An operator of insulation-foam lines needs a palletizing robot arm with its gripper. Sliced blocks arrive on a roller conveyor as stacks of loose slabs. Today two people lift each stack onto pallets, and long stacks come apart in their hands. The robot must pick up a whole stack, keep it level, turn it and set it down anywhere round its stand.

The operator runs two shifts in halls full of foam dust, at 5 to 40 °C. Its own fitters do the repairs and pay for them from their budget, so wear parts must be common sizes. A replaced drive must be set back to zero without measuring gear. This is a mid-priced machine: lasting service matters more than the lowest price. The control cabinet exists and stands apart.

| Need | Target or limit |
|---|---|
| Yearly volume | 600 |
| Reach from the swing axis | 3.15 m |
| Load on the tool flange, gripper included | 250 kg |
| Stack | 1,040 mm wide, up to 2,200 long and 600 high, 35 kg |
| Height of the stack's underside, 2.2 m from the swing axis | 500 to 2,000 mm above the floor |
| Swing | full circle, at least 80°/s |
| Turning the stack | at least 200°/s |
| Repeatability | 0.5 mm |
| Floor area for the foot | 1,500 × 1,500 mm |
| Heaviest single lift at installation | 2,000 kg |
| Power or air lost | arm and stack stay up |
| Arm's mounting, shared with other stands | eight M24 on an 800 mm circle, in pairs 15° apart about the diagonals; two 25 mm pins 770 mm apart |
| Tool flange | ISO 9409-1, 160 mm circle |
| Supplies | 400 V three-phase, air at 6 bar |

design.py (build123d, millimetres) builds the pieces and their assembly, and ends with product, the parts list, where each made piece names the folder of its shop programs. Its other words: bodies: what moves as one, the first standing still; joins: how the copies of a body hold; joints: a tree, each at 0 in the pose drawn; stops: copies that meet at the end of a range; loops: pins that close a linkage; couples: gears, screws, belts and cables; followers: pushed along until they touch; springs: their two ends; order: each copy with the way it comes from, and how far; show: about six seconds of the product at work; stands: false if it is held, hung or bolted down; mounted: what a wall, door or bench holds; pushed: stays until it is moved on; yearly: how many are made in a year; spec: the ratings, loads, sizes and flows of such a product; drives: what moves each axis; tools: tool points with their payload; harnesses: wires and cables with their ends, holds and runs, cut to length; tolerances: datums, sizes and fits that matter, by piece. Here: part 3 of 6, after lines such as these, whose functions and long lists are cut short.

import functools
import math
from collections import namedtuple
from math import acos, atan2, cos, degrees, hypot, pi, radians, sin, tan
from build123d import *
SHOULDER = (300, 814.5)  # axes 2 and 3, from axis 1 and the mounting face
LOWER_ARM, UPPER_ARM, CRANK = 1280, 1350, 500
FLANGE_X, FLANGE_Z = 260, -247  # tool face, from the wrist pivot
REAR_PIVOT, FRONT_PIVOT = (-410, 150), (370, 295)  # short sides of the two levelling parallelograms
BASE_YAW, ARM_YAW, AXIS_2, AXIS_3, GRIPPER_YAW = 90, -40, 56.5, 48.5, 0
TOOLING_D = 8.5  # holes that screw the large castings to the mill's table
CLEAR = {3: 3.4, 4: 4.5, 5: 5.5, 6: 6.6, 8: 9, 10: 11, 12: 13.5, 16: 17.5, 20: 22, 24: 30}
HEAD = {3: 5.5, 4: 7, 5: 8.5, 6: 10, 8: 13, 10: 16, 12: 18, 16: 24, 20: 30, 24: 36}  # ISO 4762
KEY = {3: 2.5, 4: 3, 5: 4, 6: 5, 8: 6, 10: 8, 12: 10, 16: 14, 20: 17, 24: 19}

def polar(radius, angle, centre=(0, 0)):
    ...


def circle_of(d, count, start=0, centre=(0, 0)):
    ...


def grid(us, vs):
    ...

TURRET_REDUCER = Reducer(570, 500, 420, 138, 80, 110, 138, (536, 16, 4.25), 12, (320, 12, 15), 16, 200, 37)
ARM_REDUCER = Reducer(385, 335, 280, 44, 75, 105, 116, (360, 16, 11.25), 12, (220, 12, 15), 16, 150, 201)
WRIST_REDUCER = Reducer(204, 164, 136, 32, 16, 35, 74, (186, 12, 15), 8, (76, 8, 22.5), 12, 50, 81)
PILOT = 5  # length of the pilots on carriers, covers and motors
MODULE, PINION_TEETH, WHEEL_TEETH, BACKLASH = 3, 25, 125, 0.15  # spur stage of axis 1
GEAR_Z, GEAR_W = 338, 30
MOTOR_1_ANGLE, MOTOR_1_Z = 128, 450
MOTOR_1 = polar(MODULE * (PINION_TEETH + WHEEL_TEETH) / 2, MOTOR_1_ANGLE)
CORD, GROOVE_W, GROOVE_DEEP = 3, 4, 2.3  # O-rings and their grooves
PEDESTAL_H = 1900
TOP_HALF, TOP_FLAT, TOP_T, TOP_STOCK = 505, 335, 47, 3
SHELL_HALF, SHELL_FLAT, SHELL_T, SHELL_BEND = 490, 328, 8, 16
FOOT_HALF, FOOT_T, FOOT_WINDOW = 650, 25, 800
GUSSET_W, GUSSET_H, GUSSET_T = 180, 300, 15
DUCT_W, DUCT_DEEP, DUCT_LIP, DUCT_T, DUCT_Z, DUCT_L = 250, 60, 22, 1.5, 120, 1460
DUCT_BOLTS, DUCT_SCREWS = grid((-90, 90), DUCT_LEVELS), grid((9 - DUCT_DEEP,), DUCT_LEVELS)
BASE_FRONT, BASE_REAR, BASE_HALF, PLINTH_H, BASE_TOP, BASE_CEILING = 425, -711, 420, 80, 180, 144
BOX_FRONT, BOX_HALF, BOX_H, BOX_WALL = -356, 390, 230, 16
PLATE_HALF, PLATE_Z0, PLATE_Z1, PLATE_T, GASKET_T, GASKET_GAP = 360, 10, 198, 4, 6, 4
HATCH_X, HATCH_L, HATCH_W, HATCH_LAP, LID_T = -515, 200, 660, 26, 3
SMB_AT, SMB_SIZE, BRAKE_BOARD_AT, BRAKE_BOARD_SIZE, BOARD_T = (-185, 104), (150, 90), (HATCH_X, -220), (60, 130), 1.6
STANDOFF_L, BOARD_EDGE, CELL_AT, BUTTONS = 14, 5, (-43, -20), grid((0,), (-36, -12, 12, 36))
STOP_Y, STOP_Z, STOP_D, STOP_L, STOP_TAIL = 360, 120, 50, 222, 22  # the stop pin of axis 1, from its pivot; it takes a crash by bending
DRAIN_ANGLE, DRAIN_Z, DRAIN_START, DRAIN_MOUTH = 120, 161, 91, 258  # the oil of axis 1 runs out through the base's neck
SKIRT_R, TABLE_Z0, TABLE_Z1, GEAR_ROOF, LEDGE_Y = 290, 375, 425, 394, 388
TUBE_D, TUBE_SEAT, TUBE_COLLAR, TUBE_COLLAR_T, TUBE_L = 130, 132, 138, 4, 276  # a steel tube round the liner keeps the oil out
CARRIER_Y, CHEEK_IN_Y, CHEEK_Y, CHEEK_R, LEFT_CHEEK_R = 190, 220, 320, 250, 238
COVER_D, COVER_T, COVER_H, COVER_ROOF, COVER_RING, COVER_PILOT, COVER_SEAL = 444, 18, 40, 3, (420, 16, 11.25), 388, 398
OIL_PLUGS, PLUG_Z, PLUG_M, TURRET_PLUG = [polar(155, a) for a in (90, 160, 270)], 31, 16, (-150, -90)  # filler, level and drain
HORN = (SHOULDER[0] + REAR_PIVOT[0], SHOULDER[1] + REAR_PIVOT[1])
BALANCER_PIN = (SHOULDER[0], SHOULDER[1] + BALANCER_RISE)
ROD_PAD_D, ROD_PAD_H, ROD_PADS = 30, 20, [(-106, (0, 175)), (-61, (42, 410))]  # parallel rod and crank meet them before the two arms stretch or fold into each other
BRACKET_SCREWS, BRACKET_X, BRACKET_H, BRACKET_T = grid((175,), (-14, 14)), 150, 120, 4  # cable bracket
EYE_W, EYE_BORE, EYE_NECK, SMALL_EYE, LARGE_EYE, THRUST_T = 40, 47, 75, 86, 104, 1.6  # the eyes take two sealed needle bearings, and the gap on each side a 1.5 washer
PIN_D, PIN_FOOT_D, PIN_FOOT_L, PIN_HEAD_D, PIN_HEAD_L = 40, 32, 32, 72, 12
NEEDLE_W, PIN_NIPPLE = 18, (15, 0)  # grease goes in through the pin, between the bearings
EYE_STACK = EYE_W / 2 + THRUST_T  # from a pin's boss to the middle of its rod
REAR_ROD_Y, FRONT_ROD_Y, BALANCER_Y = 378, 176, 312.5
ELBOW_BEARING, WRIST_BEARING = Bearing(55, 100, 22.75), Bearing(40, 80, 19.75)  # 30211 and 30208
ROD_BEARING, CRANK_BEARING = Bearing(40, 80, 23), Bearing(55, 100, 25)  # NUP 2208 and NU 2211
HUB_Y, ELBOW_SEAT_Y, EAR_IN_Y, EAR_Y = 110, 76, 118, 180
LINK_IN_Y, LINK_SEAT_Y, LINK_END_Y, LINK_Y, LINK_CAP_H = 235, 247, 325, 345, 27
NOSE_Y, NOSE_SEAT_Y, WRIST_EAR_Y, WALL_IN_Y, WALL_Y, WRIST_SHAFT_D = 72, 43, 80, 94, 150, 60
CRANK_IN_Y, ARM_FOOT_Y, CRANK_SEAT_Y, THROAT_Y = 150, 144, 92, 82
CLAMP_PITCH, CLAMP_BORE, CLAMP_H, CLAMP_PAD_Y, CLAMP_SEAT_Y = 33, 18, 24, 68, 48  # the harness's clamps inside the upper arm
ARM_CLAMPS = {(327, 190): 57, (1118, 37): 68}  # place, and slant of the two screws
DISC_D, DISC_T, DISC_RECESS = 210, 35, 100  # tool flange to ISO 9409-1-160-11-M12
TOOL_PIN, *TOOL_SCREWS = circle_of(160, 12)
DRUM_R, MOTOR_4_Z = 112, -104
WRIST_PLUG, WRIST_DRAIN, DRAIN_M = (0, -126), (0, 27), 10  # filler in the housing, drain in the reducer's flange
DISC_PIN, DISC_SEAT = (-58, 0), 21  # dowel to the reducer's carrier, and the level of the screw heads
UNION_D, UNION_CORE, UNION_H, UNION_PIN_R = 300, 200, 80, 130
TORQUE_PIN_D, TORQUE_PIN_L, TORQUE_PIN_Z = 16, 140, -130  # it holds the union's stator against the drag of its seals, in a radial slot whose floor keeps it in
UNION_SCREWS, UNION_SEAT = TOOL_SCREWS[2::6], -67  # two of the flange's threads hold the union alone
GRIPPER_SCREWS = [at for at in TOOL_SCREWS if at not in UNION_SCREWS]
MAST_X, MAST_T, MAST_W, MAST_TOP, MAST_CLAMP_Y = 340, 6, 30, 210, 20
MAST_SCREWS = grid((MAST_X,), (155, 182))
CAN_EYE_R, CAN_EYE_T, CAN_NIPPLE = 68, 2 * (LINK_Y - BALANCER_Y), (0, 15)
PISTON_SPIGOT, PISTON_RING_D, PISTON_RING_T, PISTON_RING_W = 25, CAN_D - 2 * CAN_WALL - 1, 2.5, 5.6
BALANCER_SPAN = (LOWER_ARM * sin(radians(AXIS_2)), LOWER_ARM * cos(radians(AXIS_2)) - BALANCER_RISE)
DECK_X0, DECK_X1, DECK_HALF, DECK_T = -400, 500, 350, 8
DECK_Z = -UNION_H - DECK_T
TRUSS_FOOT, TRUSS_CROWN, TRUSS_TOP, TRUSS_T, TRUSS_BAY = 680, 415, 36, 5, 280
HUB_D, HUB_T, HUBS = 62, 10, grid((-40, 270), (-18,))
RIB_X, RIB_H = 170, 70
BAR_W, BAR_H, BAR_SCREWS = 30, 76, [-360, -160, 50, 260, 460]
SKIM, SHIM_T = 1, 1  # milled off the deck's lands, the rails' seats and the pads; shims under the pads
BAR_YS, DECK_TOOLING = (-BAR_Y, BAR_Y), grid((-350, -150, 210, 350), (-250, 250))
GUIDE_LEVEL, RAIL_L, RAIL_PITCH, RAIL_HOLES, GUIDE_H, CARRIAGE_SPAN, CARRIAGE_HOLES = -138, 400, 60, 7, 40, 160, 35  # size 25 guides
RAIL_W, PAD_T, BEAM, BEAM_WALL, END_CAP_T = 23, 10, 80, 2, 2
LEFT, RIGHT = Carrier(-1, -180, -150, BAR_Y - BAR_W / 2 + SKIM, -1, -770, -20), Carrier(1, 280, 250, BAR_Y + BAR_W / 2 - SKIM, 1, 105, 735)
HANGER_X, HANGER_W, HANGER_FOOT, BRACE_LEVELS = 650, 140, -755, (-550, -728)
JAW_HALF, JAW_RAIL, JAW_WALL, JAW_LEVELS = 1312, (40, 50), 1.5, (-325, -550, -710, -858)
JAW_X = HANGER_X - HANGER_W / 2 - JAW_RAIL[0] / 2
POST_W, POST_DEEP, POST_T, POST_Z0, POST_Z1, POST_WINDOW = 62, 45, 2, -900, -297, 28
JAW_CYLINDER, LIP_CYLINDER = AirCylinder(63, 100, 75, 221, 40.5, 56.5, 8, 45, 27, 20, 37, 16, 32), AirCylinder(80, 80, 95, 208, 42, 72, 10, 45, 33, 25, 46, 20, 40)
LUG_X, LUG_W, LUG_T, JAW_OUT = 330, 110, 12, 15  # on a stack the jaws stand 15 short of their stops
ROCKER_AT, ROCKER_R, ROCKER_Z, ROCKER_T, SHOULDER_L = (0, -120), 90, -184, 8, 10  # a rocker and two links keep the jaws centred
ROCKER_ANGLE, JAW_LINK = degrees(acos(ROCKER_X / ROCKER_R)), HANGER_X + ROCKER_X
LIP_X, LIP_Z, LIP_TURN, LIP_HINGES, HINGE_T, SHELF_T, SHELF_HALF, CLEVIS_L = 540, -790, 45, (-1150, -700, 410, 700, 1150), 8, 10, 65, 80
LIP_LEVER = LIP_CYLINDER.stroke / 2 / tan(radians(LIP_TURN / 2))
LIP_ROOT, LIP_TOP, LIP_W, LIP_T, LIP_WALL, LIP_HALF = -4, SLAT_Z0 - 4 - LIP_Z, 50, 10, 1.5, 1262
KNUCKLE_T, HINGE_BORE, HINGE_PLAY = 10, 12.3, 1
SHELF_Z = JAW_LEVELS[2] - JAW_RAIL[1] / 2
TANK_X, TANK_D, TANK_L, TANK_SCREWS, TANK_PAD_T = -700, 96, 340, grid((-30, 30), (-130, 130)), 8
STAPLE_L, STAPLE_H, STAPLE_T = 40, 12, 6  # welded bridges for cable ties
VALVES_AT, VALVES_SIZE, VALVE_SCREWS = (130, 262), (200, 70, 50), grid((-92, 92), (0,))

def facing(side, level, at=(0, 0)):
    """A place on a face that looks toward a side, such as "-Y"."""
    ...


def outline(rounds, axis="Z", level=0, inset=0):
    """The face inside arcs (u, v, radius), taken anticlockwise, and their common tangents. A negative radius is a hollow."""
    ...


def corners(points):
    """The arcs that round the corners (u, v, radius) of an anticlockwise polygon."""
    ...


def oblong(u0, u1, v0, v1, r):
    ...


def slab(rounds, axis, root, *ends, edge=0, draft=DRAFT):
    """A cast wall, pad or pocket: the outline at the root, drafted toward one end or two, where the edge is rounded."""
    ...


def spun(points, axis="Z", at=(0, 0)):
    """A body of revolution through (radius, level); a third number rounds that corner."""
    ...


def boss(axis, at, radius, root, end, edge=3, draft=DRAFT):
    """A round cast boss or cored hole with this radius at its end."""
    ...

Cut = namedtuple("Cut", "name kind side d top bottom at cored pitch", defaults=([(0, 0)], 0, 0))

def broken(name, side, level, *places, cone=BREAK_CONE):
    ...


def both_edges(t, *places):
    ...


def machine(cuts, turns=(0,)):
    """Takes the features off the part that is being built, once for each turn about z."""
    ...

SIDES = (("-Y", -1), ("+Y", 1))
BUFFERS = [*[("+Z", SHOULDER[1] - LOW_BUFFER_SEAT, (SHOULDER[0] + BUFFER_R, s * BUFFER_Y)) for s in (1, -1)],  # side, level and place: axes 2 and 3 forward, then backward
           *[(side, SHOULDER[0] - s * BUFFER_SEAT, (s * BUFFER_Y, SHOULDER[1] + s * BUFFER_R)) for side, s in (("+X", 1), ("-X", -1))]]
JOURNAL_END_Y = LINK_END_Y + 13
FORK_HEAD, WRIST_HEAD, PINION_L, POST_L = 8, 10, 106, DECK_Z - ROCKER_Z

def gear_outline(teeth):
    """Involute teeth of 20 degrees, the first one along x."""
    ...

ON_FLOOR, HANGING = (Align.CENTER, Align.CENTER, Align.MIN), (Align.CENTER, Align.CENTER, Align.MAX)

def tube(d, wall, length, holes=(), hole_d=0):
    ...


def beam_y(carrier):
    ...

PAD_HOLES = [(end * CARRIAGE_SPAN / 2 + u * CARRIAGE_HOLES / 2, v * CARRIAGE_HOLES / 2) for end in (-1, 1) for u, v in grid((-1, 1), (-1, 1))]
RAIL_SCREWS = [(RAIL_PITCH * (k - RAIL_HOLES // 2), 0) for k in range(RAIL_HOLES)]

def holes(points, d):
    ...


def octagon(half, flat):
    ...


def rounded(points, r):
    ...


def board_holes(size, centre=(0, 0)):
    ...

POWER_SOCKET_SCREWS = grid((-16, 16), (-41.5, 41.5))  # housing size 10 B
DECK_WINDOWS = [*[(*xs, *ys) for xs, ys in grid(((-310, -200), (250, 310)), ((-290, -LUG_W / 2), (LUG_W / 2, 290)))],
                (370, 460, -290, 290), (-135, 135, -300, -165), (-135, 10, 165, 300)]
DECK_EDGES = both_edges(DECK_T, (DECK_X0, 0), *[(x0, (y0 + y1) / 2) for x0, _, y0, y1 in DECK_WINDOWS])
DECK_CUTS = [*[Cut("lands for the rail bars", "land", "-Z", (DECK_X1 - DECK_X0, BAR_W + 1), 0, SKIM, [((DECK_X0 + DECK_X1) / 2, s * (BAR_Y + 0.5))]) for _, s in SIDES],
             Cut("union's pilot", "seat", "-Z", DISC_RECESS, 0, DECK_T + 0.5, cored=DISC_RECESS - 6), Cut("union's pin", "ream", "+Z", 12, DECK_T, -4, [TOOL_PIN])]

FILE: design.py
def deck_blank():
    with BuildPart() as deck:
        extrude(outline(oblong(DECK_X0, DECK_X1, -DECK_HALF, DECK_HALF, 5)), amount=DECK_T)
        for window in DECK_WINDOWS:
            extrude(outline(oblong(*window, 25)), amount=DECK_T, mode=Mode.SUBTRACT)
        holes([(0, 0)], DISC_RECESS - 6)
        holes(GRIPPER_SCREWS, CLEAR[12])
        holes(grid(BAR_SCREWS, BAR_YS), CLEAR[10])
        holes([(VALVES_AT[0] + u, VALVES_AT[1] + v) for u, v in VALVE_SCREWS], 6)
        holes(DECK_TOOLING, TOOLING_D)
    return deck.part


def deck_before_welding():
    with BuildPart() as deck:
        add(deck_blank())
        machine(DECK_EDGES)
    return deck.part


def make_bridge_deck():
    with BuildPart() as deck:
        add(deck_before_welding())
        machine(DECK_CUTS)
    return deck.part


def truss_windows():
    """Three bays between uprights, each with two pairs of struts."""
    low, high, quarter, edge = TRUSS_TOP - 78, TRUSS_TOP - 18, TRUSS_BAY / 4 - 4, TRUSS_BAY / 2 - 10
    half_bay = [[(quarter - 48, low), (quarter + 48, low), (quarter, high)], [(edge - 46, high), (edge, low + 2), (edge, high)]]
    bay = [[(-48, high), (0, low), (48, high)], *half_bay, *[[(-x, z) for x, z in window[::-1]] for window in half_bay]]
    gable = [(1.5 * TRUSS_BAY + 10, low), (1.5 * TRUSS_BAY + 110, low), (1.5 * TRUSS_BAY + 10, high - 14)]
    return [[(x + k * TRUSS_BAY, z) for x, z in window] for k in (-1, 0, 1) for window in bay] + [gable, [(-x, z) for x, z in gable[::-1]]]


TRUSS_EDGES = both_edges(TRUSS_T, (0, TRUSS_TOP), *[[sum(values) / 3 for values in zip(*window)] for window in truss_windows()])


def truss_blank():
    sole, pads = DECK_Z - 4, [Face(Wire.make_circle(HUB_D / 2 - 4, Plane(origin=at, x_dir=(0, -1, 0)))) for at in HUBS]
    with BuildPart() as truss:
        extrude(rounded([(-TRUSS_FOOT, sole), (TRUSS_FOOT, sole), (TRUSS_FOOT, sole + 10), (TRUSS_CROWN, TRUSS_TOP), (-TRUSS_CROWN, TRUSS_TOP), (-TRUSS_FOOT, sole + 10)], 3), amount=TRUSS_T)
        for window in truss_windows():
            opening = (Face(Wire.make_polygon(window)) - pads).faces().sort_by(SortBy.AREA)[-1]
            extrude(opening.fillet_2d(4, opening.vertices()), amount=TRUSS_T, dir=(0, 0, 1), mode=Mode.SUBTRACT)
        holes(HUBS, 6)
    return truss.part


def make_bridge_truss():
    with BuildPart() as truss:
        add(truss_blank())
        machine(TRUSS_EDGES)
    return truss.part


RIB_HOLES = grid(range(-270, 271, 90), (RIB_H / 2,))
RIB_EDGES = both_edges(TRUSS_T, (0, 0), *RIB_HOLES)


def rib_blank():
    with BuildPart() as rib:
        Box(2 * DECK_HALF, RIB_H, TRUSS_T, align=(Align.CENTER, Align.MIN, Align.MIN))
        holes(RIB_HOLES, 36)
    return rib.part


def make_bridge_rib():
    with BuildPart() as rib:
        add(rib_blank())
        machine(RIB_EDGES)
    return rib.part


def cylinder_screws(cylinder):
    return grid(*[(-cylinder.screws / 2, cylinder.screws / 2)] * 2)


def make_cylinder_lug():
    with BuildPart() as lug:
        Box(LUG_W, 2 * (DECK_Z - GUIDE_LEVEL), LUG_T, align=ON_FLOOR)
        fillet(lug.edges().filter_by(Axis.Z).group_by(Axis.Y)[0], 12)
        holes([(0, 0)], JAW_CYLINDER.collar + 0.5)
        holes(cylinder_screws(JAW_CYLINDER), CLEAR[8])
    return lug.part


PAD_CUTS = [Cut("carriage face", "flat", "+Z", (234, 60), PAD_T, PAD_T - SKIM)]


def pad_blank(thickness):
    with BuildPart() as pad:
        extrude(outline(oblong(-115, 115, -30, 30, 5)), amount=thickness)
        holes(PAD_HOLES, CLEAR[6] + 0.4)
    return pad.part


def make_carriage_pad():
    with BuildPart() as pad:
        add(pad_blank(PAD_T))
        machine(PAD_CUTS)
    return pad.part


def make_carriage_shim():
    return pad_blank(SHIM_T)


BUSH_D, LINK_Z = 14, ROCKER_Z - SHOULDER_L + 1  # the links' screws seat on the rocker's underside and on a pad under each cross tube
LINK_PAD_T = GUIDE_LEVEL - BEAM / 2 - LINK_Z


def make_jaw_rocker():
    with BuildPart() as rocker:
        extrude(outline([(-ROCKER_R, 0, 13), (0, 0, 21), (ROCKER_R, 0, 13), (0, 0, 21)]), amount=ROCKER_T)
        holes([(0, 0)], BUSH_D)
        holes(circle_of(2 * ROCKER_R, 2), 10)
    return rocker.part


def make_jaw_link():
    with BuildPart() as link:
        extrude(outline([(0, 0, 13), (JAW_LINK, 0, 13)]), amount=ROCKER_T)
        holes([(0, 0), (JAW_LINK, 0)], BUSH_D)
    return link.part


def make_link_pad():
    with BuildPart() as pad:
        extrude(outline(oblong(-34, 34, -15, 15, 5)), amount=LINK_PAD_T)
        holes([(0, 0)], 10)
    return pad.part


def make_pull_plate():
    with BuildPart() as plate:
        extrude(outline(oblong(-50, 50, -30, 30, 5)), amount=PAD_T)
        holes([(0, 0)], CLEAR[12])
    return plate.part


def make_beam_cap():
    with BuildPart() as cap:
        extrude(outline(oblong(-BEAM / 2, BEAM / 2, -BEAM / 2, BEAM / 2, 2 * BEAM_WALL)), amount=END_CAP_T)
    return cap.part


TANK_PAD_EDGES = both_edges(TANK_PAD_T, (0, 0), (0, TANK_L))


def tank_pad_blank():
    with BuildPart() as pad:
        extrude(outline(oblong(-42, 42, -215, 215, 6)), amount=TANK_PAD_T)
        extrude(outline(oblong(-19, 19, -180, 180, 12)), amount=TANK_PAD_T, mode=Mode.SUBTRACT)
        holes(TANK_SCREWS, 6)
    return pad.part


def make_tank_pad():
    with BuildPart() as pad:
        add(tank_pad_blank())
        machine(TANK_PAD_EDGES)
    return pad.part


def make_cylinder_shelf():
    with BuildPart() as shelf:
        extrude(outline(oblong(-56, LIP_X + LIP_LEVER - JAW_X + 14, -SHELF_HALF, SHELF_HALF, 5)), amount=SHELF_T)
        holes([(0, 0)], LIP_CYLINDER.collar + 0.5)
        holes(cylinder_screws(LIP_CYLINDER), CLEAR[10])
    return shelf.part


def make_tie_bridge():
    with BuildPart() as bridge:
        with BuildSketch() as face:
            Rectangle(STAPLE_L, STAPLE_H, align=(Align.CENTER, Align.MIN))
            Rectangle(STAPLE_L / 2, STAPLE_H / 2, align=(Align.CENTER, Align.MIN), mode=Mode.SUBTRACT)
            fillet(face.vertices().filter_by(lambda corner: corner.Y > 1), 2)
        extrude(amount=STAPLE_T)
    return bridge.part


def make_hinge_lug():
    rise = SHELF_Z - LIP_Z - 2
    with BuildPart() as lug:
        extrude(outline([(0, 0, 13), (-4, rise, 2), (-36, rise, 2)]), amount=HINGE_T)
        holes([(0, 0)], HINGE_BORE)
    return lug.part


def make_lip_knuckle():
    """A bow from the hinge, round the jaw's lowest tube, to the back of the lip."""
    sole, toe = LIP_TOP - LIP_T, LIP_ROOT + 14
    with BuildPart() as knuckle:
        extrude(outline([(0, 0, 13), (-54, -36, 9)]), amount=KNUCKLE_T)
        with BuildSketch():
            Polygon((-63, -36), (-63, sole + 42), (-21, sole), (LIP_ROOT, sole), (LIP_ROOT, LIP_TOP), (toe, LIP_TOP), (toe, LIP_TOP + 10), (-15, LIP_TOP + 10), (-45, LIP_TOP + 40), (-45, -36), align=None)
        extrude(amount=KNUCKLE_T)
        holes([(0, 0)], 10)
    return knuckle.part


def lip_pin(out):
    """Where the clevis pin lies on the lever when the rod is so far out; the slot slants by half the lip's turn."""
    x, z = -LIP_LEVER, SHELF_Z - LIP_CYLINDER.shoulder - CLEVIS_L - out - LIP_Z
    return polar(hypot(x, z), degrees(atan2(z, x)) + LIP_TURN * (1 - out / LIP_CYLINDER.stroke))


def make_lip_lever():
    ends = [lip_pin(0), lip_pin(LIP_CYLINDER.stroke)]
    with BuildPart() as lever:
        extrude(outline([(*ends[0], 17), (*ends[1], 21)]), amount=KNUCKLE_T)
        with BuildSketch():
            Polygon((-60, LIP_TOP - LIP_T), (LIP_ROOT, LIP_TOP - LIP_T), (LIP_ROOT, LIP_TOP), (LIP_ROOT + 18, LIP_TOP), (LIP_ROOT + 18, LIP_TOP + 10), polar(16, 45, ends[0]), align=None)
        extrude(amount=KNUCKLE_T)
        extrude(outline([(*polar(s, LIP_TURN / 2, at), 10.15) for s, at in zip((1.5, -1.5), ends)]), amount=KNUCKLE_T, mode=Mode.SUBTRACT)
    return lever.part


def circuit_board(size, pegs=()):
    with BuildPart() as board:
        Box(*size, BOARD_T, align=ON_FLOOR)
        holes(board_holes(size), 3.2)
        if pegs:
            holes(pegs, 3)
    return board.part

def make_measurement_board():
    return circuit_board(SMB_SIZE, [(CELL_AT[0] + s * 23.3, CELL_AT[1] - s * 6) for s in (-1, 1)])  # rivets of the cell's holder


def make_brake_release_board():
    return circuit_board(BRAKE_BOARD_SIZE, grid((-11, 5.7, 10.4), (60.5,)))  # pegs of the two sockets


# ---------------------------------------------------------------- folded sheet: the middle line of its section, drawn out along z
Folded = namedtuple("Folded", "line t radius length")
SHELL_MID = SHELL_HALF - SHELL_T / 2


def channel(width, web, edge):
    return [(-width / 2, edge), (-width / 2, web), (width / 2, web), (width / 2, edge)]


FOLDED = {
    "pedestal shell": Folded([(SHELL_MID, 0), *octagon(SHELL_MID, SHELL_FLAT)[1:5], (-SHELL_MID, 0)], SHELL_T, SHELL_BEND, PEDESTAL_H - TOP_T - FOOT_T),
    "cable duct": Folded(channel(DUCT_W - 3 * DUCT_T - 0.2, -DUCT_T / 2, 1.5 - DUCT_DEEP), DUCT_T, 1.5, DUCT_L),
    "duct cover": Folded(channel(DUCT_W - DUCT_T, -DUCT_DEEP - DUCT_T / 2, DUCT_LIP - DUCT_DEEP), DUCT_T, 1.5, DUCT_L),
    "jaw post": Folded(channel(POST_W - POST_T, -POST_T / 2, POST_DEEP), POST_T, 3, POST_Z1 - POST_Z0),
    "cable bracket": Folded([(42, BRACKET_T / 2), (0, BRACKET_T / 2), (0, BRACKET_H), (-30, BRACKET_H)], BRACKET_T, 4, 50),
    "cable mast": Folded([(MAST_T / 2 - WALL_IN_Y, MAST_SCREWS[0][1] - 16), (MAST_T / 2 - WALL_IN_Y, MAST_TOP), (MAST_CLAMP_Y + 32, MAST_TOP)], MAST_T, 6, MAST_W),
}


def folded(name, cuts=()):
    piece = FOLDED[name]
    with BuildPart() as part:
        with BuildSketch():
            with BuildLine():
                FilletPolyline(*piece.line, radius=piece.radius + piece.t / 2)
            trace(line_width=piece.t)
        extrude(amount=piece.length, dir=(0, 0, 1))
        machine(cuts)
    return part.part


SHELL_CUTS = [Cut("duct bolts", "port", "+Y", 6, SHELL_HALF, SHELL_HALF - SHELL_T - 3, [(x, z + DUCT_Z - FOOT_T) for x, z in DUCT_BOLTS])]


def make_pedestal_shell():
    return folded("pedestal shell", SHELL_CUTS)


def make_cable_duct():
    return folded("cable duct", [Cut("bolts", "drill", "+Y", CLEAR[6], 1, -3, DUCT_BOLTS), Cut("pilot holes", "drill", "+X", 3.2, DUCT_W, -DUCT_W, DUCT_SCREWS)])


def make_duct_cover():
    return folded("duct cover", [Cut("screws", "drill", "+X", 4.5, DUCT_W, -DUCT_W, DUCT_SCREWS)])


POST_EDGES = [broken("flanges' edges", "+Y", POST_DEEP, *[(s * POST_W / 2, 0) for _, s in SIDES])]


def jaw_post_blank():
    return folded("jaw post", [Cut("windows", "flat", "+Y", (POST_WINDOW, POST_WINDOW), 1, -5, [(0, z - POST_Z0) for z in JAW_LEVELS[1:]])])


def make_jaw_post():
    with BuildPart() as post:
        add(jaw_post_blank())
        machine(POST_EDGES)
    return post.part


def make_cable_bracket():
    return folded("cable bracket", [Cut("screws", "drill", "+Y", CLEAR[8], 5, -1, [(x - BRACKET_X, 25 + y) for x, y in BRACKET_SCREWS])])


def make_cable_mast():
    return folded("cable mast", [Cut("screws", "drill", "+X", CLEAR[8], MAST_T - WALL_IN_Y, -WALL_IN_Y, [(z, MAST_W / 2) for _, z in MAST_SCREWS]),
                                 Cut("clamp screws", "drill", "+Y", CLEAR[8], MAST_TOP + MAST_T, MAST_TOP - MAST_T, circle_of(CLAMP_PITCH, 2, 0, (MAST_CLAMP_Y, MAST_W / 2)))])


# ================================================================ bought parts
def socketed(section, key, top, deep):
    with BuildPart() as screw:
        add(spun(section))
        with BuildSketch(Plane.XY.offset(top)):
            RegularPolygon(key / 2, 6, major_radius=False)
        extrude(amount=-deep, mode=Mode.SUBTRACT)
    return screw.part


def shank(m, length):
    return [(0, -length), (m / 2 - 0.6, -length), (m / 2, 0.6 - length), (m / 2, 0)]


@functools.cache
def cap_screw(m, length):
    return socketed([*shank(m, length), (HEAD[m] / 2, 0), (HEAD[m] / 2, 0.9 * m), (HEAD[m] / 2 - 0.09 * m, m), (0, m)], KEY[m], m, 0.55 * m)


def button_screw():
    return socketed([*shank(10, 25), (8.75, 0), (8.75, 0.8), (7.4, 3.2, 4), (3.6, 5.5), (0, 5.5)], 6, 5.5, 3.2)


def shoulder_screw():
    return socketed([(0, -22), (5, -22), (5, -10), (6, -10), (6, 0), (9, 0), (9, 9, 0.8), (0, 9)], 6, 9, 5)


def tapping_screw():
    return socketed([*shank(4.2, 9.5), (4, 0), (4, 3, 1.5), (0, 3)], 3, 3, 1.8)


def oil_plug(m=PLUG_M, length=12):
    return socketed([*shank(m, length), (0, 0)], m / 2, 0, length / 2)


def set_screw():
    return socketed([*shank(10, 16), (0, 0)], 5, 0, 6)


def oil_coupling():
    return spun([*shank(PLUG_M, 12), (12, 0), (12, 8), (9, 8), (9, 20), (16, 20), (16, 44, 3), (0, 44)])


def vent_plug():
    return spun([*shank(12, 10), (8.5, 0), (8.5, 4), (6, 4), (5, 8, 2), (0, 8)])


NIPPLE_D = 6  # thread, major diameter
NIPPLE_DEEP = 5.5  # length of the thread
NIPPLE_AF = 7  # hexagon, across flats
NIPPLE_BODY = 3  # height of the hexagon
NIPPLE_ANGLE = 0  # the head's lean from the thread's axis
NIPPLE_Z = 3  # height at which the head's axis leaves the thread's
NIPPLE_OUT = 0  # along the head's axis to its foot
NIPPLE_HEAD = 6.5  # diameter of the head's bead, which the coupler grips


def make_nipple_nipple():
    lean = math.radians(NIPPLE_ANGLE)
    along = (math.sin(lean), 0, math.cos(lean))
    with BuildPart() as nipple:
        Cylinder(NIPPLE_D / 2, NIPPLE_DEEP, align=(Align.CENTER, Align.CENTER, Align.MAX))
        chamfer(nipple.edges().group_by(Axis.Z)[0], 0.6)
        with BuildSketch():
            RegularPolygon(NIPPLE_AF / 2, 6, major_radius=False, rotation=30)  # a flat faces +x
        extrude(amount=NIPPLE_BODY)
        with BuildSketch(Plane(origin=(0, 0, NIPPLE_Z), x_dir=(along[2], 0, -along[0]), z_dir=(0, -1, 0))):  # half the head
            f = NIPPLE_OUT
            Polygon((0, 0), (3, 0), (3, f), (2.45, f + 1.4), (2.45, f + 2.8), (NIPPLE_HEAD / 2, f + 3.8), (NIPPLE_HEAD / 2, f + 4.9), (1.6, f + 7.5), (0, f + 7.5), align=None)
        revolve(axis=Axis((0, 0, NIPPLE_Z), along))
        with Locations(Plane(origin=(0, 0, NIPPLE_Z), x_dir=(along[2], 0, -along[0]), z_dir=along).offset(NIPPLE_OUT + 7.5)):
            Cylinder(1, 1, mode=Mode.SUBTRACT)
            with Locations((0, 0, -0.9)):
                Sphere(0.9)  # the ball that closes it
        with Locations((0, 0, -NIPPLE_DEEP)):
            Cylinder(1.25, NIPPLE_DEEP + NIPPLE_Z, align=(Align.CENTER, Align.CENTER, Align.MIN), mode=Mode.SUBTRACT)
    return nipple.part


FLANGED_BUSH_BORE = 12  # shaft diameter
FLANGED_BUSH_OD = 14  # housing bore
FLANGED_BUSH_L = 9  # length in all, flange included
FLANGED_BUSH_FLANGE = 20  # flange diameter
FLANGED_BUSH_T = 1  # flange thickness
FLANGED_BUSH_CH = 0.8  # length of the lead-in outside


def make_flanged_bush_bush():
    with BuildPart() as bush:
        with Locations((0, 0, FLANGED_BUSH_T - FLANGED_BUSH_L)):
            Cylinder(FLANGED_BUSH_OD / 2, FLANGED_BUSH_L, align=(Align.CENTER, Align.CENTER, Align.MIN))
        chamfer(bush.edges().filter_by(GeomType.CIRCLE).sort_by(Axis.Z)[0], FLANGED_BUSH_CH, FLANGED_BUSH_CH * math.tan(math.radians(30)), reference=bush.faces().filter_by(GeomType.CYLINDER)[0])
        Cylinder(FLANGED_BUSH_FLANGE / 2, FLANGED_BUSH_T, align=(Align.CENTER, Align.CENTER, Align.MIN))
        Cylinder(FLANGED_BUSH_BORE / 2, 3 * FLANGED_BUSH_L, mode=Mode.SUBTRACT)
        rims = bush.edges().filter_by(GeomType.CIRCLE)
        chamfer(rims.group_by(Axis.Z)[-1].sort_by(SortBy.RADIUS)[0], 0.3 * FLANGED_BUSH_T)
        fillet(rims.group_by(Axis.Z)[-1].sort_by(SortBy.RADIUS)[-1], 0.2 * FLANGED_BUSH_T)
    return bush.part


def nut(m, flats, height):
    with BuildPart() as part:
        with BuildSketch():
            RegularPolygon(flats / 2, 6, major_radius=False)
            Circle(m / 2, mode=Mode.SUBTRACT)
        extrude(amount=height)
    return part.part


def lock_nut():
    """ISO 7040, M20."""
    with BuildPart() as part:
        add(nut(20, 30, 18))
        add(spun([(10, 18), (14.1, 18), (14.1, 24, 2.5), (10, 24)]))
    return part.part


def dowel(d, length):
    return spun([(0, 0), (0.4 * d, 0), (d / 2, 0.1 * d), (d / 2, length - 0.1 * d), (0.4 * d, length), (0, length)])


def ring_nut(thread, outside, width):
    with BuildPart() as part:
        add(tube(outside, (outside - thread) / 2, width))
        with PolarLocations(outside / 2, 4):
            Box(outside / 14, outside / 14 + 1, width, align=ON_FLOOR, mode=Mode.SUBTRACT)
    return part.part


def o_ring(middle):
    with BuildPart() as ring:
        Torus(middle / 2, CORD / 2)
    return ring.part


def shaft_seal(d, outside, w):
    r, h = d / 2, (outside - d) / 2
    return spun([(r + a * h, b * w) for a, b in ((0.93, 0), (1, 0.1), (1, 0.9), (0.93, 1), (0.72, 1), (0.72, 0.28), (0.36, 0.28), (0.36, 0.95), (0.23, 0.95), (0, 0.72), (0.2, 0.28), (0.22, 0))])


def buffer(d, height, m, stud):
    return spun([*shank(m, stud), (d / 2, 0), (d / 2 - 2, height, 4), (0, height)])


def taper_race(bearing, z):
    return 0.15 * bearing.bore + 0.335 * bearing.outside + z * tan(radians(14))


def taper_cup(bearing):
    """The outer ring, its back on z = 0."""
    w = bearing.width - 4.5
    return spun([(taper_race(bearing, 0), 0), (bearing.outside / 2, 0, 1.5), (bearing.outside / 2, w), (taper_race(bearing, w), w)])


def taper_cone(bearing):
    """The inner ring with its rollers, its back at the bearing's width."""
    roller, middle = (bearing.outside - bearing.bore) / 9, bearing.width / 2 - 2
    centre = polar(roller + 0.03, 166, (taper_race(bearing, middle), middle))
    with BuildPart() as cone:
        add(spun([(bearing.bore / 2, 1.75), (centre[0] - roller - 1, 1.75), (centre[0] - roller + 3.5, bearing.width), (bearing.bore / 2, bearing.width, 1.5)]))
        with Locations(*[Rot(0, 0, 22.5 * k) * Pos(centre[0], 0, centre[1]) * Rot(0, 14, 0) for k in range(16)]):
            Cylinder(roller, 0.6 * bearing.width)
    return cone.part


def roller_outer(bearing):
    r, race, w = bearing.outside / 2, 0.44 * bearing.outside, bearing.width / 2
    return spun([(race - 2, -w), (r, -w, 1), (r, w, 1), (race - 2, w), (race - 2, w - 4), (race, w - 4), (race, 4 - w), (race - 2, 4 - w)])


def roller_inner(bearing):
    r, race, w = bearing.bore / 2, 0.44 * bearing.outside - 0.02, bearing.width / 2
    roller = (race - r - 5) / 2
    with BuildPart() as ring:
        add(spun([(r, -w, 1), (r + 6, -w), (r + 6, w), (r, w, 1)]))
        with PolarLocations(race - roller, 14):
            Cylinder(roller, bearing.width - 8.06)
    return ring.part


LOOSE_RING_T = 5.5


def roller_outer_with_rollers(bearing):
    """In an NU bearing the rollers stay between the outer ring's ribs, and the plain inner ring slides in."""
    race = bearing.bore / 2 + LOOSE_RING_T + 0.02
    roller = (0.44 * bearing.outside + 0.5 - race) / 2
    with BuildPart() as ring:
        add(roller_outer(bearing))
        with PolarLocations(race + roller, 14):
            Cylinder(roller, bearing.width - 8.06)
    return ring.part


def loose_inner(bearing):
    r, w = bearing.bore / 2, bearing.width / 2
    return spun([(r, -w, 1), (r + LOOSE_RING_T, -w, 1.5), (r + LOOSE_RING_T, w, 1.5), (r, w, 1)])


def wear_ring():
    with BuildPart() as ring:
        add(tube(PISTON_RING_D, PISTON_RING_T, PISTON_RING_W))
        with Locations((PISTON_RING_D / 2, 0)):
            Box(10, 6, PISTON_RING_W, align=ON_FLOOR, mode=Mode.SUBTRACT)  # the gap between the strip's ends
    return ring.part


def needle_bearing():
    return tube(EYE_BORE, (EYE_BORE - PIN_D) / 2 - 0.02, NEEDLE_W)


# ---------------------------------------------------------------- reducers and motors
CARRIER_SEAT, CARRIER_THREAD, GEAR_HUB_L = 98, 30, 60


def main_bearing_levels(reducer):
    """Where a reducer's lip seal and its two angular contact bearings begin, and their width."""
    w = round(reducer.top / 6)
    return round(reducer.top / 12), round(reducer.top / 12) + 10, reducer.top - w, w


def main_bearing_d(reducer):
    return reducer.carrier + round(0.6 * (reducer.body - reducer.carrier))


def main_ring_t(reducer):
    return 0.15 * (main_bearing_d(reducer) - reducer.carrier)


def case_seal_d(reducer):
    return reducer.body + 7


def carrier_seal_d(reducer):
    """Inside the screws where their holes lead out of the oil, and outside where they are blind."""
    return reducer.carrier_ring[0] + (-37 if reducer is TURRET_REDUCER else 38)


def reducer_case(reducer):
    start, first, second, w = main_bearing_levels(reducer)
    inner, seat, r = reducer.carrier / 2 + main_ring_t(reducer) + 1, main_bearing_d(reducer) / 2, reducer.body / 2 - 0.02
    side, level, into = ("-Z", reducer.z0, 1) if reducer is ARM_REDUCER else ("+Z", reducer.z1, -1)
    with BuildPart() as case:
        add(spun([(seat, start), (r, start, 1), (r, reducer.z0), (reducer.flange / 2, reducer.z0), (reducer.flange / 2, reducer.z1), (r, reducer.z1), (r, reducer.top, 1),
                  (seat, reducer.top), (seat, second), (inner, second), (inner, first + w), (seat, first + w)]))
        machine([Cut("screws", "drill", "+Z", CLEAR[reducer.case_m] - 0.5, reducer.z1, reducer.z0, circle_of(*reducer.case_ring)),
                 Cut("O-ring", "groove", side, case_seal_d(reducer), level, level + into * GROOVE_DEEP)])
        if reducer is WRIST_REDUCER:
            machine([Cut("drain", "drill", "+X", d, reducer.flange / 2, floor, [WRIST_DRAIN]) for d, floor in ((DRAIN_M, reducer.flange / 2 - 11), (6, inner - 1))])
    return case.part


def reducer_bearing(reducer):
    w, r0, r1 = main_bearing_levels(reducer)[3], reducer.carrier / 2 + 0.02, main_bearing_d(reducer) / 2
    a, b = r0 + main_ring_t(reducer), r1 - main_ring_t(reducer)
    return spun([(r0, 0), (a, 0), (a, 2), (b, 2), (b, 0), (r1, 0), (r1, w), (b, w), (b, w - 2), (a, w - 2), (a, w), (r0, w)])


def reducer_seal(reducer):
    return shaft_seal(reducer.carrier, main_bearing_d(reducer), 9)


def reducer_carrier(reducer):
    ring = circle_of(*reducer.carrier_ring)
    hub_end = GEAR_Z - BASE_TOP - GEAR_HUB_L
    race = [(reducer.bore / 2 + r, hub_end + z) for r, z in ((0, 16.03), (10.03, 16.03), (10.03, -0.03), (0, -0.03))]  # the centre gear's bearing
    floor = [*race, (reducer.bore / 2, -PILOT)] if reducer is TURRET_REDUCER else [(reducer.bore / 2, 15), (0, 15), (0, -PILOT)]
    _, first, second, w = main_bearing_levels(reducer)
    low, high = first + w + 0.02, second - 0.02
    collar = [(reducer.carrier / 2 + out * main_ring_t(reducer), z) for out, z in ((0, low), (1, low), (1, high), (0, high))]
    with BuildPart() as carrier:
        add(spun([*floor, (reducer.pilot / 2 - 0.02, -PILOT, 1), (reducer.pilot / 2 - 0.02, 0), (reducer.carrier / 2, 0), *collar, (reducer.carrier / 2, reducer.top), (reducer.bore / 2, reducer.top)]))
        if reducer is ARM_REDUCER:
            machine([Cut("heads", "spot", "+Z", 26, reducer.top, CARRIER_SEAT, ring), Cut("screws", "drill", "+Z", CLEAR[16], CARRIER_SEAT, 0, ring)])
        else:
            machine([Cut("threads", "drill", "-Z", reducer.carrier_m, 0, CARRIER_THREAD, ring)])
        if reducer is WRIST_REDUCER:
            machine([Cut("dowel", "drill", "-Z", 12.04, 0, 17, [DISC_PIN])])
        else:
            machine([Cut("O-ring", "groove", "-Z", carrier_seal_d(reducer), 0, GROOVE_DEEP)])
    return carrier.part


def centre_gear():
    with BuildPart() as gear:
        extrude(gear_outline(WHEEL_TEETH), amount=GEAR_W)
        Cylinder(95, GEAR_Z - BASE_TOP - TURRET_REDUCER.top - 0.05, align=HANGING)
        Cylinder(TURRET_REDUCER.bore / 2 - 0.03, GEAR_HUB_L, align=HANGING)
        with Locations((0, 0, -GEAR_HUB_L)):
            Cylinder(TURRET_REDUCER.bore / 2 + 10, 16, align=ON_FLOOR)
        Hole(TUBE_D / 2 + 1)
    return gear.part


INPUT_NOSE, SHAFT_SHOULDER = 20, 8


def input_gear(motor, reducer):
    """The reducer's input gear, drawn on the motor's shaft, without its teeth."""
    r, end = reducer.bore / 2 - 1, -motor.shaft_l
    with BuildPart() as gear:
        add(spun([(4.5, end - INPUT_NOSE), (r, end - INPUT_NOSE, 1), (r, -SHAFT_SHOULDER - 1), (motor.shaft / 2, -SHAFT_SHOULDER - 1), (motor.shaft / 2, end), (4.5, end)]))
        Box(motor.shaft / 2 + 3.1, motor.key, motor.shaft_l, align=(Align.MIN, Align.CENTER, Align.MAX), mode=Mode.SUBTRACT)
    return gear.part


MOTOR_CAP, SOCKET_L = 48, 12


def motor_sockets(motor):
    """The mouths of the power and the resolver socket."""
    return [(x, -motor.width / 2 - SOCKET_L, motor.length - MOTOR_CAP / 2) for x in (-13, 13)]


def motor_seal_d(motor):
    return motor.spigot + 12


def motor_case(motor):
    half, ring = motor.width / 2, circle_of(*motor.ring)
    corner = motor.ring[0] / 2 - HEAD[motor.m] / 2 - 1.5
    with BuildPart() as case:
        extrude(rounded(octagon(half, 0.82 * half), 3), amount=motor.length - MOTOR_CAP)
        with Locations(*[(x * 1.15, y * 1.15, motor.foot) for x, y in ring]):
            Cylinder(1.15 * motor.ring[0] / 2 - corner, motor.length, align=ON_FLOOR, mode=Mode.SUBTRACT)  # flutes for the screws
        add(slab(corners([(*point, 6) for point in octagon(half, corner * 2 ** 0.5 - half)]), "Z", motor.length - MOTOR_CAP, motor.length, edge=4, draft=0))
        Cylinder(motor.spigot / 2 - 0.02, PILOT, align=HANGING)
        for (x, y, z), r in zip(motor_sockets(motor), (10, 7)):
            add(boss("Y", (x, z), r, y + SOCKET_L + 1, y, edge=0, draft=0))
        neck, room = motor.shaft / 2 + 4.03, motor.rotor / 2 + 0.8
        add(spun([(0, -PILOT), (neck, -PILOT), (neck, 24), (room, 24), (room, motor.length - 10), (0, motor.length - 10)]), mode=Mode.SUBTRACT)
        machine([Cut("O-ring", "groove", "-Z", motor_seal_d(motor), 0, GROOVE_DEEP), Cut("screws", "drill", "+Z", CLEAR[motor.m], motor.foot, 0, ring)])
    return case.part


def motor_rotor(motor):
    r, end, back = motor.shaft / 2, -motor.shaft_l, motor.length - 85
    with BuildPart() as rotor:
        add(spun([(0, end + 24), (4, end + 24), (4, end), (r, end, 1), (r, -SHAFT_SHOULDER), (r + 4, -SHAFT_SHOULDER), (r + 4, 24.05), (motor.rotor / 2, 24.05), (motor.rotor / 2, back), (12, back), (12, motor.length - 12), (0, motor.length - 12)]))
        with Locations((r, 0, end + 3)):
            Box(6, motor.key, motor.shaft_l - 18, align=ON_FLOOR)
    return rotor.part


def motor_brake(motor):
    return tube(motor.rotor + 1.6, motor.rotor / 2 + 0.8 - 12.05, 40)


def motor_resolver(motor):
    return spun([(12.3, 0), (motor.rotor / 2 + 0.8, 0), (motor.rotor / 2 + 0.8, 4), (26, 4), (26, 26), (12.3, 26)])


# ---------------------------------------------------------------- connectors
def panel_socket(thread, outside):
    """A round socket or bulkhead fitting: its flange bears on z = 0."""
    return spun([(0, -16), (thread / 2, -16), (thread / 2, 0), (thread / 2 + 3, 0), (thread / 2 + 3, 4), (outside / 2, 4), (outside / 2, 16), (0, 16)])


def power_socket():
    with BuildPart() as socket:
        extrude(outline(oblong(-21.5, 21.5, -46.5, 46.5, 4)), amount=4)
        extrude(outline(oblong(-21.5, 21.5, -36.5, 36.5, 4)), amount=28)
        Box(34, 64, 18, align=HANGING)
        holes(POWER_SOCKET_SCREWS, CLEAR[4])
    return socket.part


CLAMP_THREADS = circle_of(CLAMP_PITCH, 2, 90)


def cable_clamp():
    with BuildPart() as clamp:
        Box(30, 50, CLAMP_H + 16, align=ON_FLOOR)
        fillet(clamp.edges().filter_by(Axis.Z), 5)
        machine([Cut("bore", "drill", "+X", CLAMP_BORE, 15, -15, [(0, CLAMP_H)]), Cut("threads", "drill", "-Z", 8, 0, 20, CLAMP_THREADS)])
    return clamp.part


def button_boot():
    return spun([(0, LID_T - 5.8), (3, LID_T - 5.8), (3, -1.2), (7, -1.2), (7, 0), (6, 0), (6, LID_T), (9, LID_T), (8, LID_T + 5, 3), (0, LID_T + 5)])


# ---------------------------------------------------------------- gripper units
UNION_PORTS, UNION_RING = grid((125,), (-11, 11)), (-54, -4)


def union_rotor():
    with BuildPart() as rotor:
        add(spun([(0, -UNION_H), (42, -UNION_H), (42, -UNION_H - 7), (DISC_RECESS / 2 - 0.02, -UNION_H - 7, 1), (DISC_RECESS / 2 - 0.02, -UNION_H),
                  (UNION_D / 2, -UNION_H), (UNION_D / 2, UNION_RING[0] - 0.05), (UNION_CORE / 2, UNION_RING[0] - 0.05), (UNION_CORE / 2, UNION_RING[1] + 0.05), (UNION_CORE / 2 + 4, UNION_RING[1] + 0.05),
                  (UNION_CORE / 2 + 4, 0), (DISC_RECESS / 2 - 0.02, 0), (DISC_RECESS / 2 - 0.02, PILOT, 1), (0, PILOT)]))
        holes(TOOL_SCREWS, CLEAR[12])
        machine([Cut("heads", "spot", "-Z", 20, -UNION_H, UNION_SEAT, UNION_SCREWS)])
        with BuildSketch(Plane.XY, Plane.XY.offset(13 - UNION_H)), Locations(TOOL_PIN):
            SlotOverall(14, 12.04)
        extrude(amount=-13, mode=Mode.SUBTRACT)
    return rotor.part


def union_stator():
    with BuildPart() as stator:
        add(spun([(UNION_CORE / 2 + 0.03, UNION_RING[0]), (UNION_D / 2, UNION_RING[0]), (UNION_D / 2, UNION_RING[1], 3), (UNION_CORE / 2 + 0.03, UNION_RING[1])]))
        machine([Cut("torque pin", "slot", "+Z", TORQUE_PIN_D + 0.1, 0, TORQUE_PIN_Z - TORQUE_PIN_L - FLANGE_Z - 2, [(s - UNION_PIN_R, 0) for _, s in SIDES])])
    return stator.part


def rail_section(length, play):
    w, waist, h = RAIL_W / 2 + play, 8.3 + play, 22
    with BuildPart() as bar:
        with BuildSketch(Plane.YZ):
            Polygon((0, -play), (w, -play), (w, h * 0.45), (waist, h * 0.58), (waist, h * 0.68), (w, h * 0.8), (w, h + play), (0, h + play), align=None)
            mirror(about=Plane.YZ)
        extrude(amount=length / 2, both=True)
    return bar.part


def guide_rail():
    with BuildPart() as rail:
        add(rail_section(RAIL_L, 0))
        with Locations(*[(*at, 22) for at in RAIL_SCREWS]):
            CounterBoreHole(3.5, 5.5, 9)
    return rail.part


CARRIAGE_THREADS = grid(*[(-CARRIAGE_HOLES / 2, CARRIAGE_HOLES / 2)] * 2)


def guide_carriage():
    with BuildPart() as carriage:
        with Locations((0, 0, 5.5)):
            Box(58, 48, GUIDE_H - 5.5, align=ON_FLOOR)
            Box(84, 46.5, GUIDE_H - 7.5, align=ON_FLOOR)
        add(rail_section(84, 0.05), mode=Mode.SUBTRACT)
        machine([Cut("threads", "drill", "+Z", 6, GUIDE_H, GUIDE_H - 8, CARRIAGE_THREADS)])
    return carriage.part


FITTING_L, SWITCH_X = 18, 20


def cylinder_ports(cylinder):
    """The mouths of the push-in fittings at the front and the rear cap."""
    return [(0, cylinder.width / 2 + FITTING_L, z) for z in (-cylinder.cap / 2, cylinder.cap / 2 - cylinder.body)]


def cylinder_body(c):
    with BuildPart() as body:
        for z in (-c.cap, -c.body):
            extrude(outline(oblong(-c.width / 2, c.width / 2, -c.width / 2, c.width / 2, 7), "Z", z), amount=c.cap)
        with BuildSketch(Plane.XY.offset(-c.cap)):
            RectangleRounded(c.width - 4, c.width - 4, 10)
            with PolarLocations(c.width / 2 - 2, 4), Locations((0, -SWITCH_X), (0, SWITCH_X)):
                Rectangle(10, 6, mode=Mode.SUBTRACT)  # sensor slots
        extrude(amount=2 * c.cap - c.body)
        Cylinder(c.collar / 2, c.collar_l, align=ON_FLOOR)
        for x, y, z in cylinder_ports(c):
            add(boss("Y", (x, z), 9, y - FITTING_L - 1, y, edge=2, draft=0))
        add(spun([(0, c.cap - c.body), (c.bore / 2, c.cap - c.body), (c.bore / 2, -c.cap), (c.rod / 2 + 0.05, -c.cap), (c.rod / 2 + 0.05, c.collar_l), (0, c.collar_l)]), mode=Mode.SUBTRACT)
        machine([Cut("front threads", "drill", "+Z", c.m, 0, -17, cylinder_screws(c)), Cut("rear threads", "drill", "-Z", c.m, -c.body, 17 - c.body, cylinder_screws(c))])
    return body.part


def cylinder_rod(c):
    back, front, tip = c.cap - c.body + 0.02, -c.cap - c.stroke - 0.02, c.shoulder + c.thread_l
    return spun([(0, back), (c.bore / 2 - 0.05, back), (c.bore / 2 - 0.05, front), (c.rod / 2, front), (c.rod / 2, c.shoulder), (c.thread / 2, c.shoulder), (c.thread / 2, tip, 1), (0, tip)])


def rod_clevis():
    """ISO 8140, M20 x 1.5."""
    with BuildPart() as clevis:
        Box(40, 40, CLEVIS_L + 22, align=ON_FLOOR)
        chamfer(clevis.edges().filter_by(Axis.Y).group_by(Axis.Z)[-1], 10)
        with Locations((0, 0, 40)):
            Box(40, 20, CLEVIS_L, align=ON_FLOOR, mode=Mode.SUBTRACT)
        machine([Cut("thread", "drill", "-Z", 20, 0, 40), Cut("pin", "drill", "+Y", 20, 20, -20, [(0, CLEVIS_L)])])
    return clevis.part


def clevis_pin():
    return spun([*shank(20, 45)[:3], (10, -41.4), (9.5, -41.4), (9.5, -40.1), (10, -40.1), (10, 0), (14, 0), (14, 4, 1), (0, 4)])


CIRCLIP_EYES = grid((-3.8, 3.8), (-10.9,))


def circlip():
    with BuildPart() as clip:
        with BuildSketch():
            with Locations((0, 0.5)):
                Circle(11.6)
            with Locations(*CIRCLIP_EYES):
                Circle(2.2)
            Circle(9.5, mode=Mode.SUBTRACT)
            Rectangle(3.6, 15, align=(Align.CENTER, Align.MAX), mode=Mode.SUBTRACT)
        extrude(amount=1.2)
        holes(CIRCLIP_EYES, 2)
    return clip.part


def switch_place(c, out, side=1):
    """In a cylinder's slot, over the middle of the piston when the rod is so far out."""
    return Pos(side * SWITCH_X, c.width / 2 - 4.5, out - (c.body + c.stroke) / 2)


def reed_switch():
    with BuildPart() as switch:
        Box(6, 5, 30)
    return switch.part


VALVE_PORTS = {  # mouth and way out
    **{name: ((x, -VALVES_SIZE[1] / 2 - FITTING_L, z), (0, -1, 0)) for name, x, z in (
        ("Left drop", -75, -16), ("Left lift", -55, -16), ("supply", -35, -16), ("Left lip", -75, -40), ("Left shut", -55, -40), ("Left switch", -35, -40), ("Left open", -15, -40),
        ("bus", 10, -28), ("Right open", 35, -28), ("Right switch", 55, -28), ("Right shut", 75, -28))},
    **{name: ((VALVES_SIZE[0] / 2 - 14 + FITTING_L, y, z), (1, 0, 0)) for name, y, z in (("Right drop", -15, -30), ("Right lift", 15, -20), ("Right lip", 20, -40))}}


def valve_terminal():
    long, wide, high = VALVES_SIZE
    with BuildPart() as valves:
        Box(long, wide, 6, align=HANGING)
        Box(long - 28, wide, high, align=HANGING)
        with Locations(*[Plane(mouth, z_dir=out) for mouth, out in VALVE_PORTS.values()]):
            Cylinder(7, FITTING_L, align=HANGING)
        holes(VALVE_SCREWS, CLEAR[6])
    return valves.part


TANK_Z = TANK_D / 2 + 18


def air_tank():
    with BuildPart() as tank:
        add(spun([(0, -115), (14, -115), (14, -105), (TANK_D / 2, -105, 22), (TANK_D / 2, 105, 22), (14, 105), (14, 115), (0, 115)], "Y", (0, TANK_Z)))
        Box(80, TANK_L - 50, 3, align=ON_FLOOR)
        with Locations((0, -60), (0, 60)):
            Box(50, 20, 30, align=ON_FLOOR)
        holes(TANK_SCREWS, CLEAR[6])
    return tank.part


# ================================================================ where the pieces stand
FLIP = Rot(180, 0, 0)


def upright(side, level, at=(0, 0)):
    """A place on an upright face, with its own y pointing up."""
    return facing(side, level, at) * Rot(0, 0, 180 if side in ("+Y", "-X") else 0)


def placed(part, frames, z=0, points=((0, 0),), turn=Rot()):
    """A copy for each frame, level and point."""
    levels = z if isinstance(z, tuple) else (z,)
    return [frame * Pos(*at, level) * turn * part for frame in frames for level in levels for at in points]


FLOOR, MOUNT = Pos(), Pos(0, 0, PEDESTAL_H)
BASE, TURRET = MOUNT * Rot(0, 0, BASE_YAW), MOUNT * Rot(0, 0, ARM_YAW)
PIVOT = TURRET * Pos(SHOULDER[0], 0, SHOULDER[1])
LOWER, LEVER = PIVOT * Rot(0, AXIS_2, 0), PIVOT * Rot(0, AXIS_3, 0)
FORK = LOWER * Pos(0, 0, LOWER_ARM)
ELBOW = FORK * Rot(0, -AXIS_2, 0)
UPPER = ELBOW * Rot(0, AXIS_3, 0)
NOSE = UPPER * Pos(UPPER_ARM, 0, 0)
WRIST = NOSE * Rot(0, -AXIS_3, 0)
FLANGE = WRIST * Pos(FLANGE_X, 0, FLANGE_Z)
TOOL = FLANGE * Rot(0, 0, GRIPPER_YAW - ARM_YAW)
PARALLEL = LEVER * Pos(-CRANK, 0, 0) * Rot(0, AXIS_2 - AXIS_3, 0)
REAR_ROD = PIVOT * Pos(REAR_PIVOT[0], -REAR_ROD_Y, REAR_PIVOT[1]) * Rot(0, AXIS_2, 0)
FRONT_ROD = ELBOW * Pos(FRONT_PIVOT[0], -FRONT_ROD_Y, FRONT_PIVOT[1]) * Rot(0, 90 + AXIS_3, 0)
CAN = ELBOW * Pos(0, BALANCER_Y, 0) * Rot(0, degrees(atan2(*BALANCER_SPAN)), 0)
PULL_ROD = CAN * Pos(0, 0, -hypot(*BALANCER_SPAN))

QUARTERS = [Rot(0, 0, 90 * k) for k in range(4)]
GUSSETS = [quarter * Rot(0, 0, 45) * facing("-Y", GUSSET_T / 2, ((SHELL_MID + SHELL_FLAT) * cos(radians(45)) + SHELL_T / 2, FOOT_T)) for quarter in QUARTERS]
STOP = BASE * Pos(0, STOP_Y, STOP_Z)
DUCT = Pos(0, -SHELL_HALF, DUCT_Z)
PANEL, LID = MOUNT * facing("-Y", BASE_REAR - GASKET_GAP), BASE * Pos(0, 0, BOX_H + GASKET_GAP)
SMB, BRAKE_BOARD = PANEL * Pos(*SMB_AT, PLATE_T - STANDOFF_L) * FLIP, LID * Pos(*BRAKE_BOARD_AT, LID_T - STANDOFF_L - BOARD_T)

TURRET_CASE, WRIST_CASE = TURRET * Pos(0, 0, BASE_TOP), FLANGE * Pos(0, 0, DISC_T)
ARM_CASES = [PIVOT * upright(side, s * CARRIER_Y) for side, s in SIDES[::-1]]  # axis 2 on the left, axis 3 on the right
ARM_CARRIERS = [LOWER * facing("+Y", CARRIER_Y), LEVER * facing("-Y", -CARRIER_Y)]
COVERS = [case * Pos(0, 0, CHEEK_Y - CARRIER_Y) for case in ARM_CASES]
MOTORS = [TURRET * Pos(*MOTOR_1, MOTOR_1_Z) * Rot(0, 0, 90), *[cover * Pos(0, 0, COVER_H) for cover in COVERS]]
ROTORS = [MOTORS[0] * Rot(0, 0, MOTOR_1_ANGLE + 90), *MOTORS[1:]]
MOTOR_4 = WRIST * Pos(FLANGE_X, 0, MOTOR_4_Z) * Rot(0, 0, 90)
PINION = ROTORS[0] * Pos(0, 0, -SHAFT_SHOULDER - PINION_L)
PLUGS = [*[cover * Pos(*at, PLUG_Z) for cover in COVERS for at in OIL_PLUGS[:2]], TURRET * Pos(*TURRET_PLUG, TABLE_Z1),
         BASE * Rot(0, 0, DRAIN_ANGLE) * facing("+X", DRAIN_MOUTH, (0, DRAIN_Z)), WRIST * facing("+X", FLANGE_X + DRUM_R - 0.5, WRIST_PLUG)]
BUFFER_SEATS, PAD_SEATS = [TURRET * facing(*place) for place in BUFFERS], [LOWER * facing("-X", *place) for place in ROD_PADS]

CRANK_SEAT = LOWER * facing("-Y", -CRANK_SEAT_Y - CRANK_BEARING.width / 2)
ROD_FORKS = [frame * facing("+Y", 0, (-CRANK, 0)) for frame in (LEVER, UPPER)]
EARS, NOSE_SIDES = [FORK * facing(side, 0) for side, _ in SIDES], [NOSE * facing(side, 0) for side, _ in SIDES]
ELBOW_SEATS = [*[ear * Pos(0, 0, ELBOW_SEAT_Y) for ear in EARS], ELBOW * facing("+Y", -LINK_SEAT_Y - ELBOW_BEARING.width), ELBOW * facing("-Y", ELBOW_BEARING.width - LINK_END_Y)]

PIN_BOSSES = [TURRET * facing("-Y", EYE_STACK - REAR_ROD_Y, HORN), ELBOW * facing("-Y", EYE_STACK - REAR_ROD_Y, REAR_PIVOT),
              ELBOW * facing("+Y", -EYE_STACK - FRONT_ROD_Y, FRONT_PIVOT), WRIST * facing("-Y", EYE_STACK - FRONT_ROD_Y, FRONT_PIVOT),
              TURRET * facing("+Y", BALANCER_Y - EYE_STACK, BALANCER_PIN)]
TIE_ROD_L, CAN_EYE = 2 * (JOURNAL_END_Y + 27), CAN * facing("-Y", CAN_EYE_T / 2)
NIPPLES = [*[pin * Pos(*PIN_NIPPLE, 2 * EYE_STACK + PIN_HEAD_L) for pin in PIN_BOSSES], CAN_EYE * facing("+Y", CAN_EYE_R, CAN_NIPPLE), LOWER * facing("+Y", -THROAT_Y)]

CARRIERS = (LEFT, RIGHT)
JAWS = [TOOL * Rot(0, 0, 180), TOOL]  # x points outward
SLIDES = [(c, s) for c in CARRIERS for s in (-1, 1)]
RAILS = [TOOL * facing("+Y" if s * c.out > 0 else "-Y", s * c.rail_y, (c.rail_x, GUIDE_LEVEL)) for c, s in SLIDES]
PADS = [rail * Pos(c.carriage_x - c.rail_x, 0, GUIDE_H) for rail, (c, _) in zip(RAILS, SLIDES)]
BEAMS = [TOOL * Pos(c.x0, s * beam_y(c), GUIDE_LEVEL) * Rot(0, 90, 0) for c, s in SLIDES]
LUGS = [jaw * facing("+X", LUG_X, (0, GUIDE_LEVEL)) for jaw in JAWS]
JAW_CYLINDERS = [lug * Rot(0, 0, -90 * c.way) for lug, c in zip(LUGS, CARRIERS)]
JAW_SWITCHES = [cylinder * switch_place(JAW_CYLINDER, out) for cylinder, out in zip(JAW_CYLINDERS, (JAW_OUT, JAW_CYLINDER.stroke))]  # shut on a stack; open
ROCKER = TOOL * Pos(*ROCKER_AT, ROCKER_Z - SHOULDER_L) * Rot(0, 0, ROCKER_ANGLE)
JAW_LINKS = [ROCKER * turn * Pos(ROCKER_R, 0, LINK_Z - ROCKER_Z) * Rot(0, 0, 180 - ROCKER_ANGLE) for turn in QUARTERS[::2]]
ROCKER_PIVOTS = [ROCKER, *[link * Pos(x, 0) for link in JAW_LINKS for x in (0, JAW_LINK)]]
PULL_PLATES = [jaw * facing("+X", HANGER_X - BEAM / 2 - PAD_T, (0, GUIDE_LEVEL)) for jaw in JAWS]
LIP_YS = [-c.way * (beam_y(c) + BEAM / 2 + SHELF_HALF) for c in CARRIERS]
LIP_RODS = [jaw * facing("-Z", SHELF_Z, (LIP_X + LIP_LEVER, y)) for jaw, y in zip(JAWS, LIP_YS)]
LIP_CYLINDERS = [rod * Rot(0, 0, -90) for rod in LIP_RODS]
LIP_SWITCHES = [cylinder * switch_place(LIP_CYLINDER, out, side) for cylinder in LIP_CYLINDERS for out, side in ((0, 1), (LIP_CYLINDER.stroke, -1))]  # swung out; under
CLEVISES = [rod * Pos(0, 0, LIP_CYLINDER.stroke + LIP_CYLINDER.shoulder) for rod in LIP_RODS]
CLEVIS_PINS = [clevis * facing("+Y", 20, (0, CLEVIS_L)) for clevis in CLEVISES]
HINGE_LINES = [jaw * upright("+Y", 0, (LIP_X, LIP_Z)) for jaw in JAWS]
HINGES, KNUCKLES = [line * Pos(0, 0, -c.way * y) for line, c in zip(HINGE_LINES, CARRIERS) for y in LIP_HINGES], len(LIP_HINGES)
TANK, VALVES = TOOL * Pos(TANK_X, 0, GUIDE_LEVEL + BEAM / 2 + TANK_PAD_T), TOOL * Pos(*VALVES_AT, DECK_Z)

CLAMPS = [*[UPPER * facing("+Y", -CLAMP_SEAT_Y, at) * Rot(0, 0, 90 - slant) for at, slant in ARM_CLAMPS.items()], WRIST * Pos(MAST_X, MAST_CLAMP_Y, MAST_TOP + MAST_T / 2)]
BEAM_TOP, HANGER_FACE = GUIDE_LEVEL + BEAM / 2, HANGER_X + HANGER_W / 2
STAPLES = {  # the piece that each is welded to, and its place there with x along the cables
    "pedestal": ("Pedestal shell-2", DUCT * facing("-Y", 0, (0, DUCT_L + 30)) * QUARTERS[3]),
    "Left deck": ("Bridge deck-1", TOOL * facing("+Z", -UNION_H, (-370, 30)) * Rot(0, 0, 205)),
    "Right deck": ("Bridge deck-1", TOOL * facing("+Z", -UNION_H, (480, -130)) * Rot(0, 0, -55)),
    "Left beam": ("Left beam-2", TOOL * facing("+Z", BEAM_TOP, (-610, beam_y(LEFT))) * QUARTERS[2]),
    "Right beam": ("Right beam-1", TOOL * facing("+Z", BEAM_TOP, (700, -beam_y(RIGHT)))),
    "Left hanger": ("Hanger-1", TOOL * facing("-X", -HANGER_FACE, (-beam_y(LEFT), -260)) * QUARTERS[2]),
    "Right hanger": ("Hanger-3", TOOL * facing("+X", HANGER_FACE, (-beam_y(RIGHT), -390)) * QUARTERS[3])}
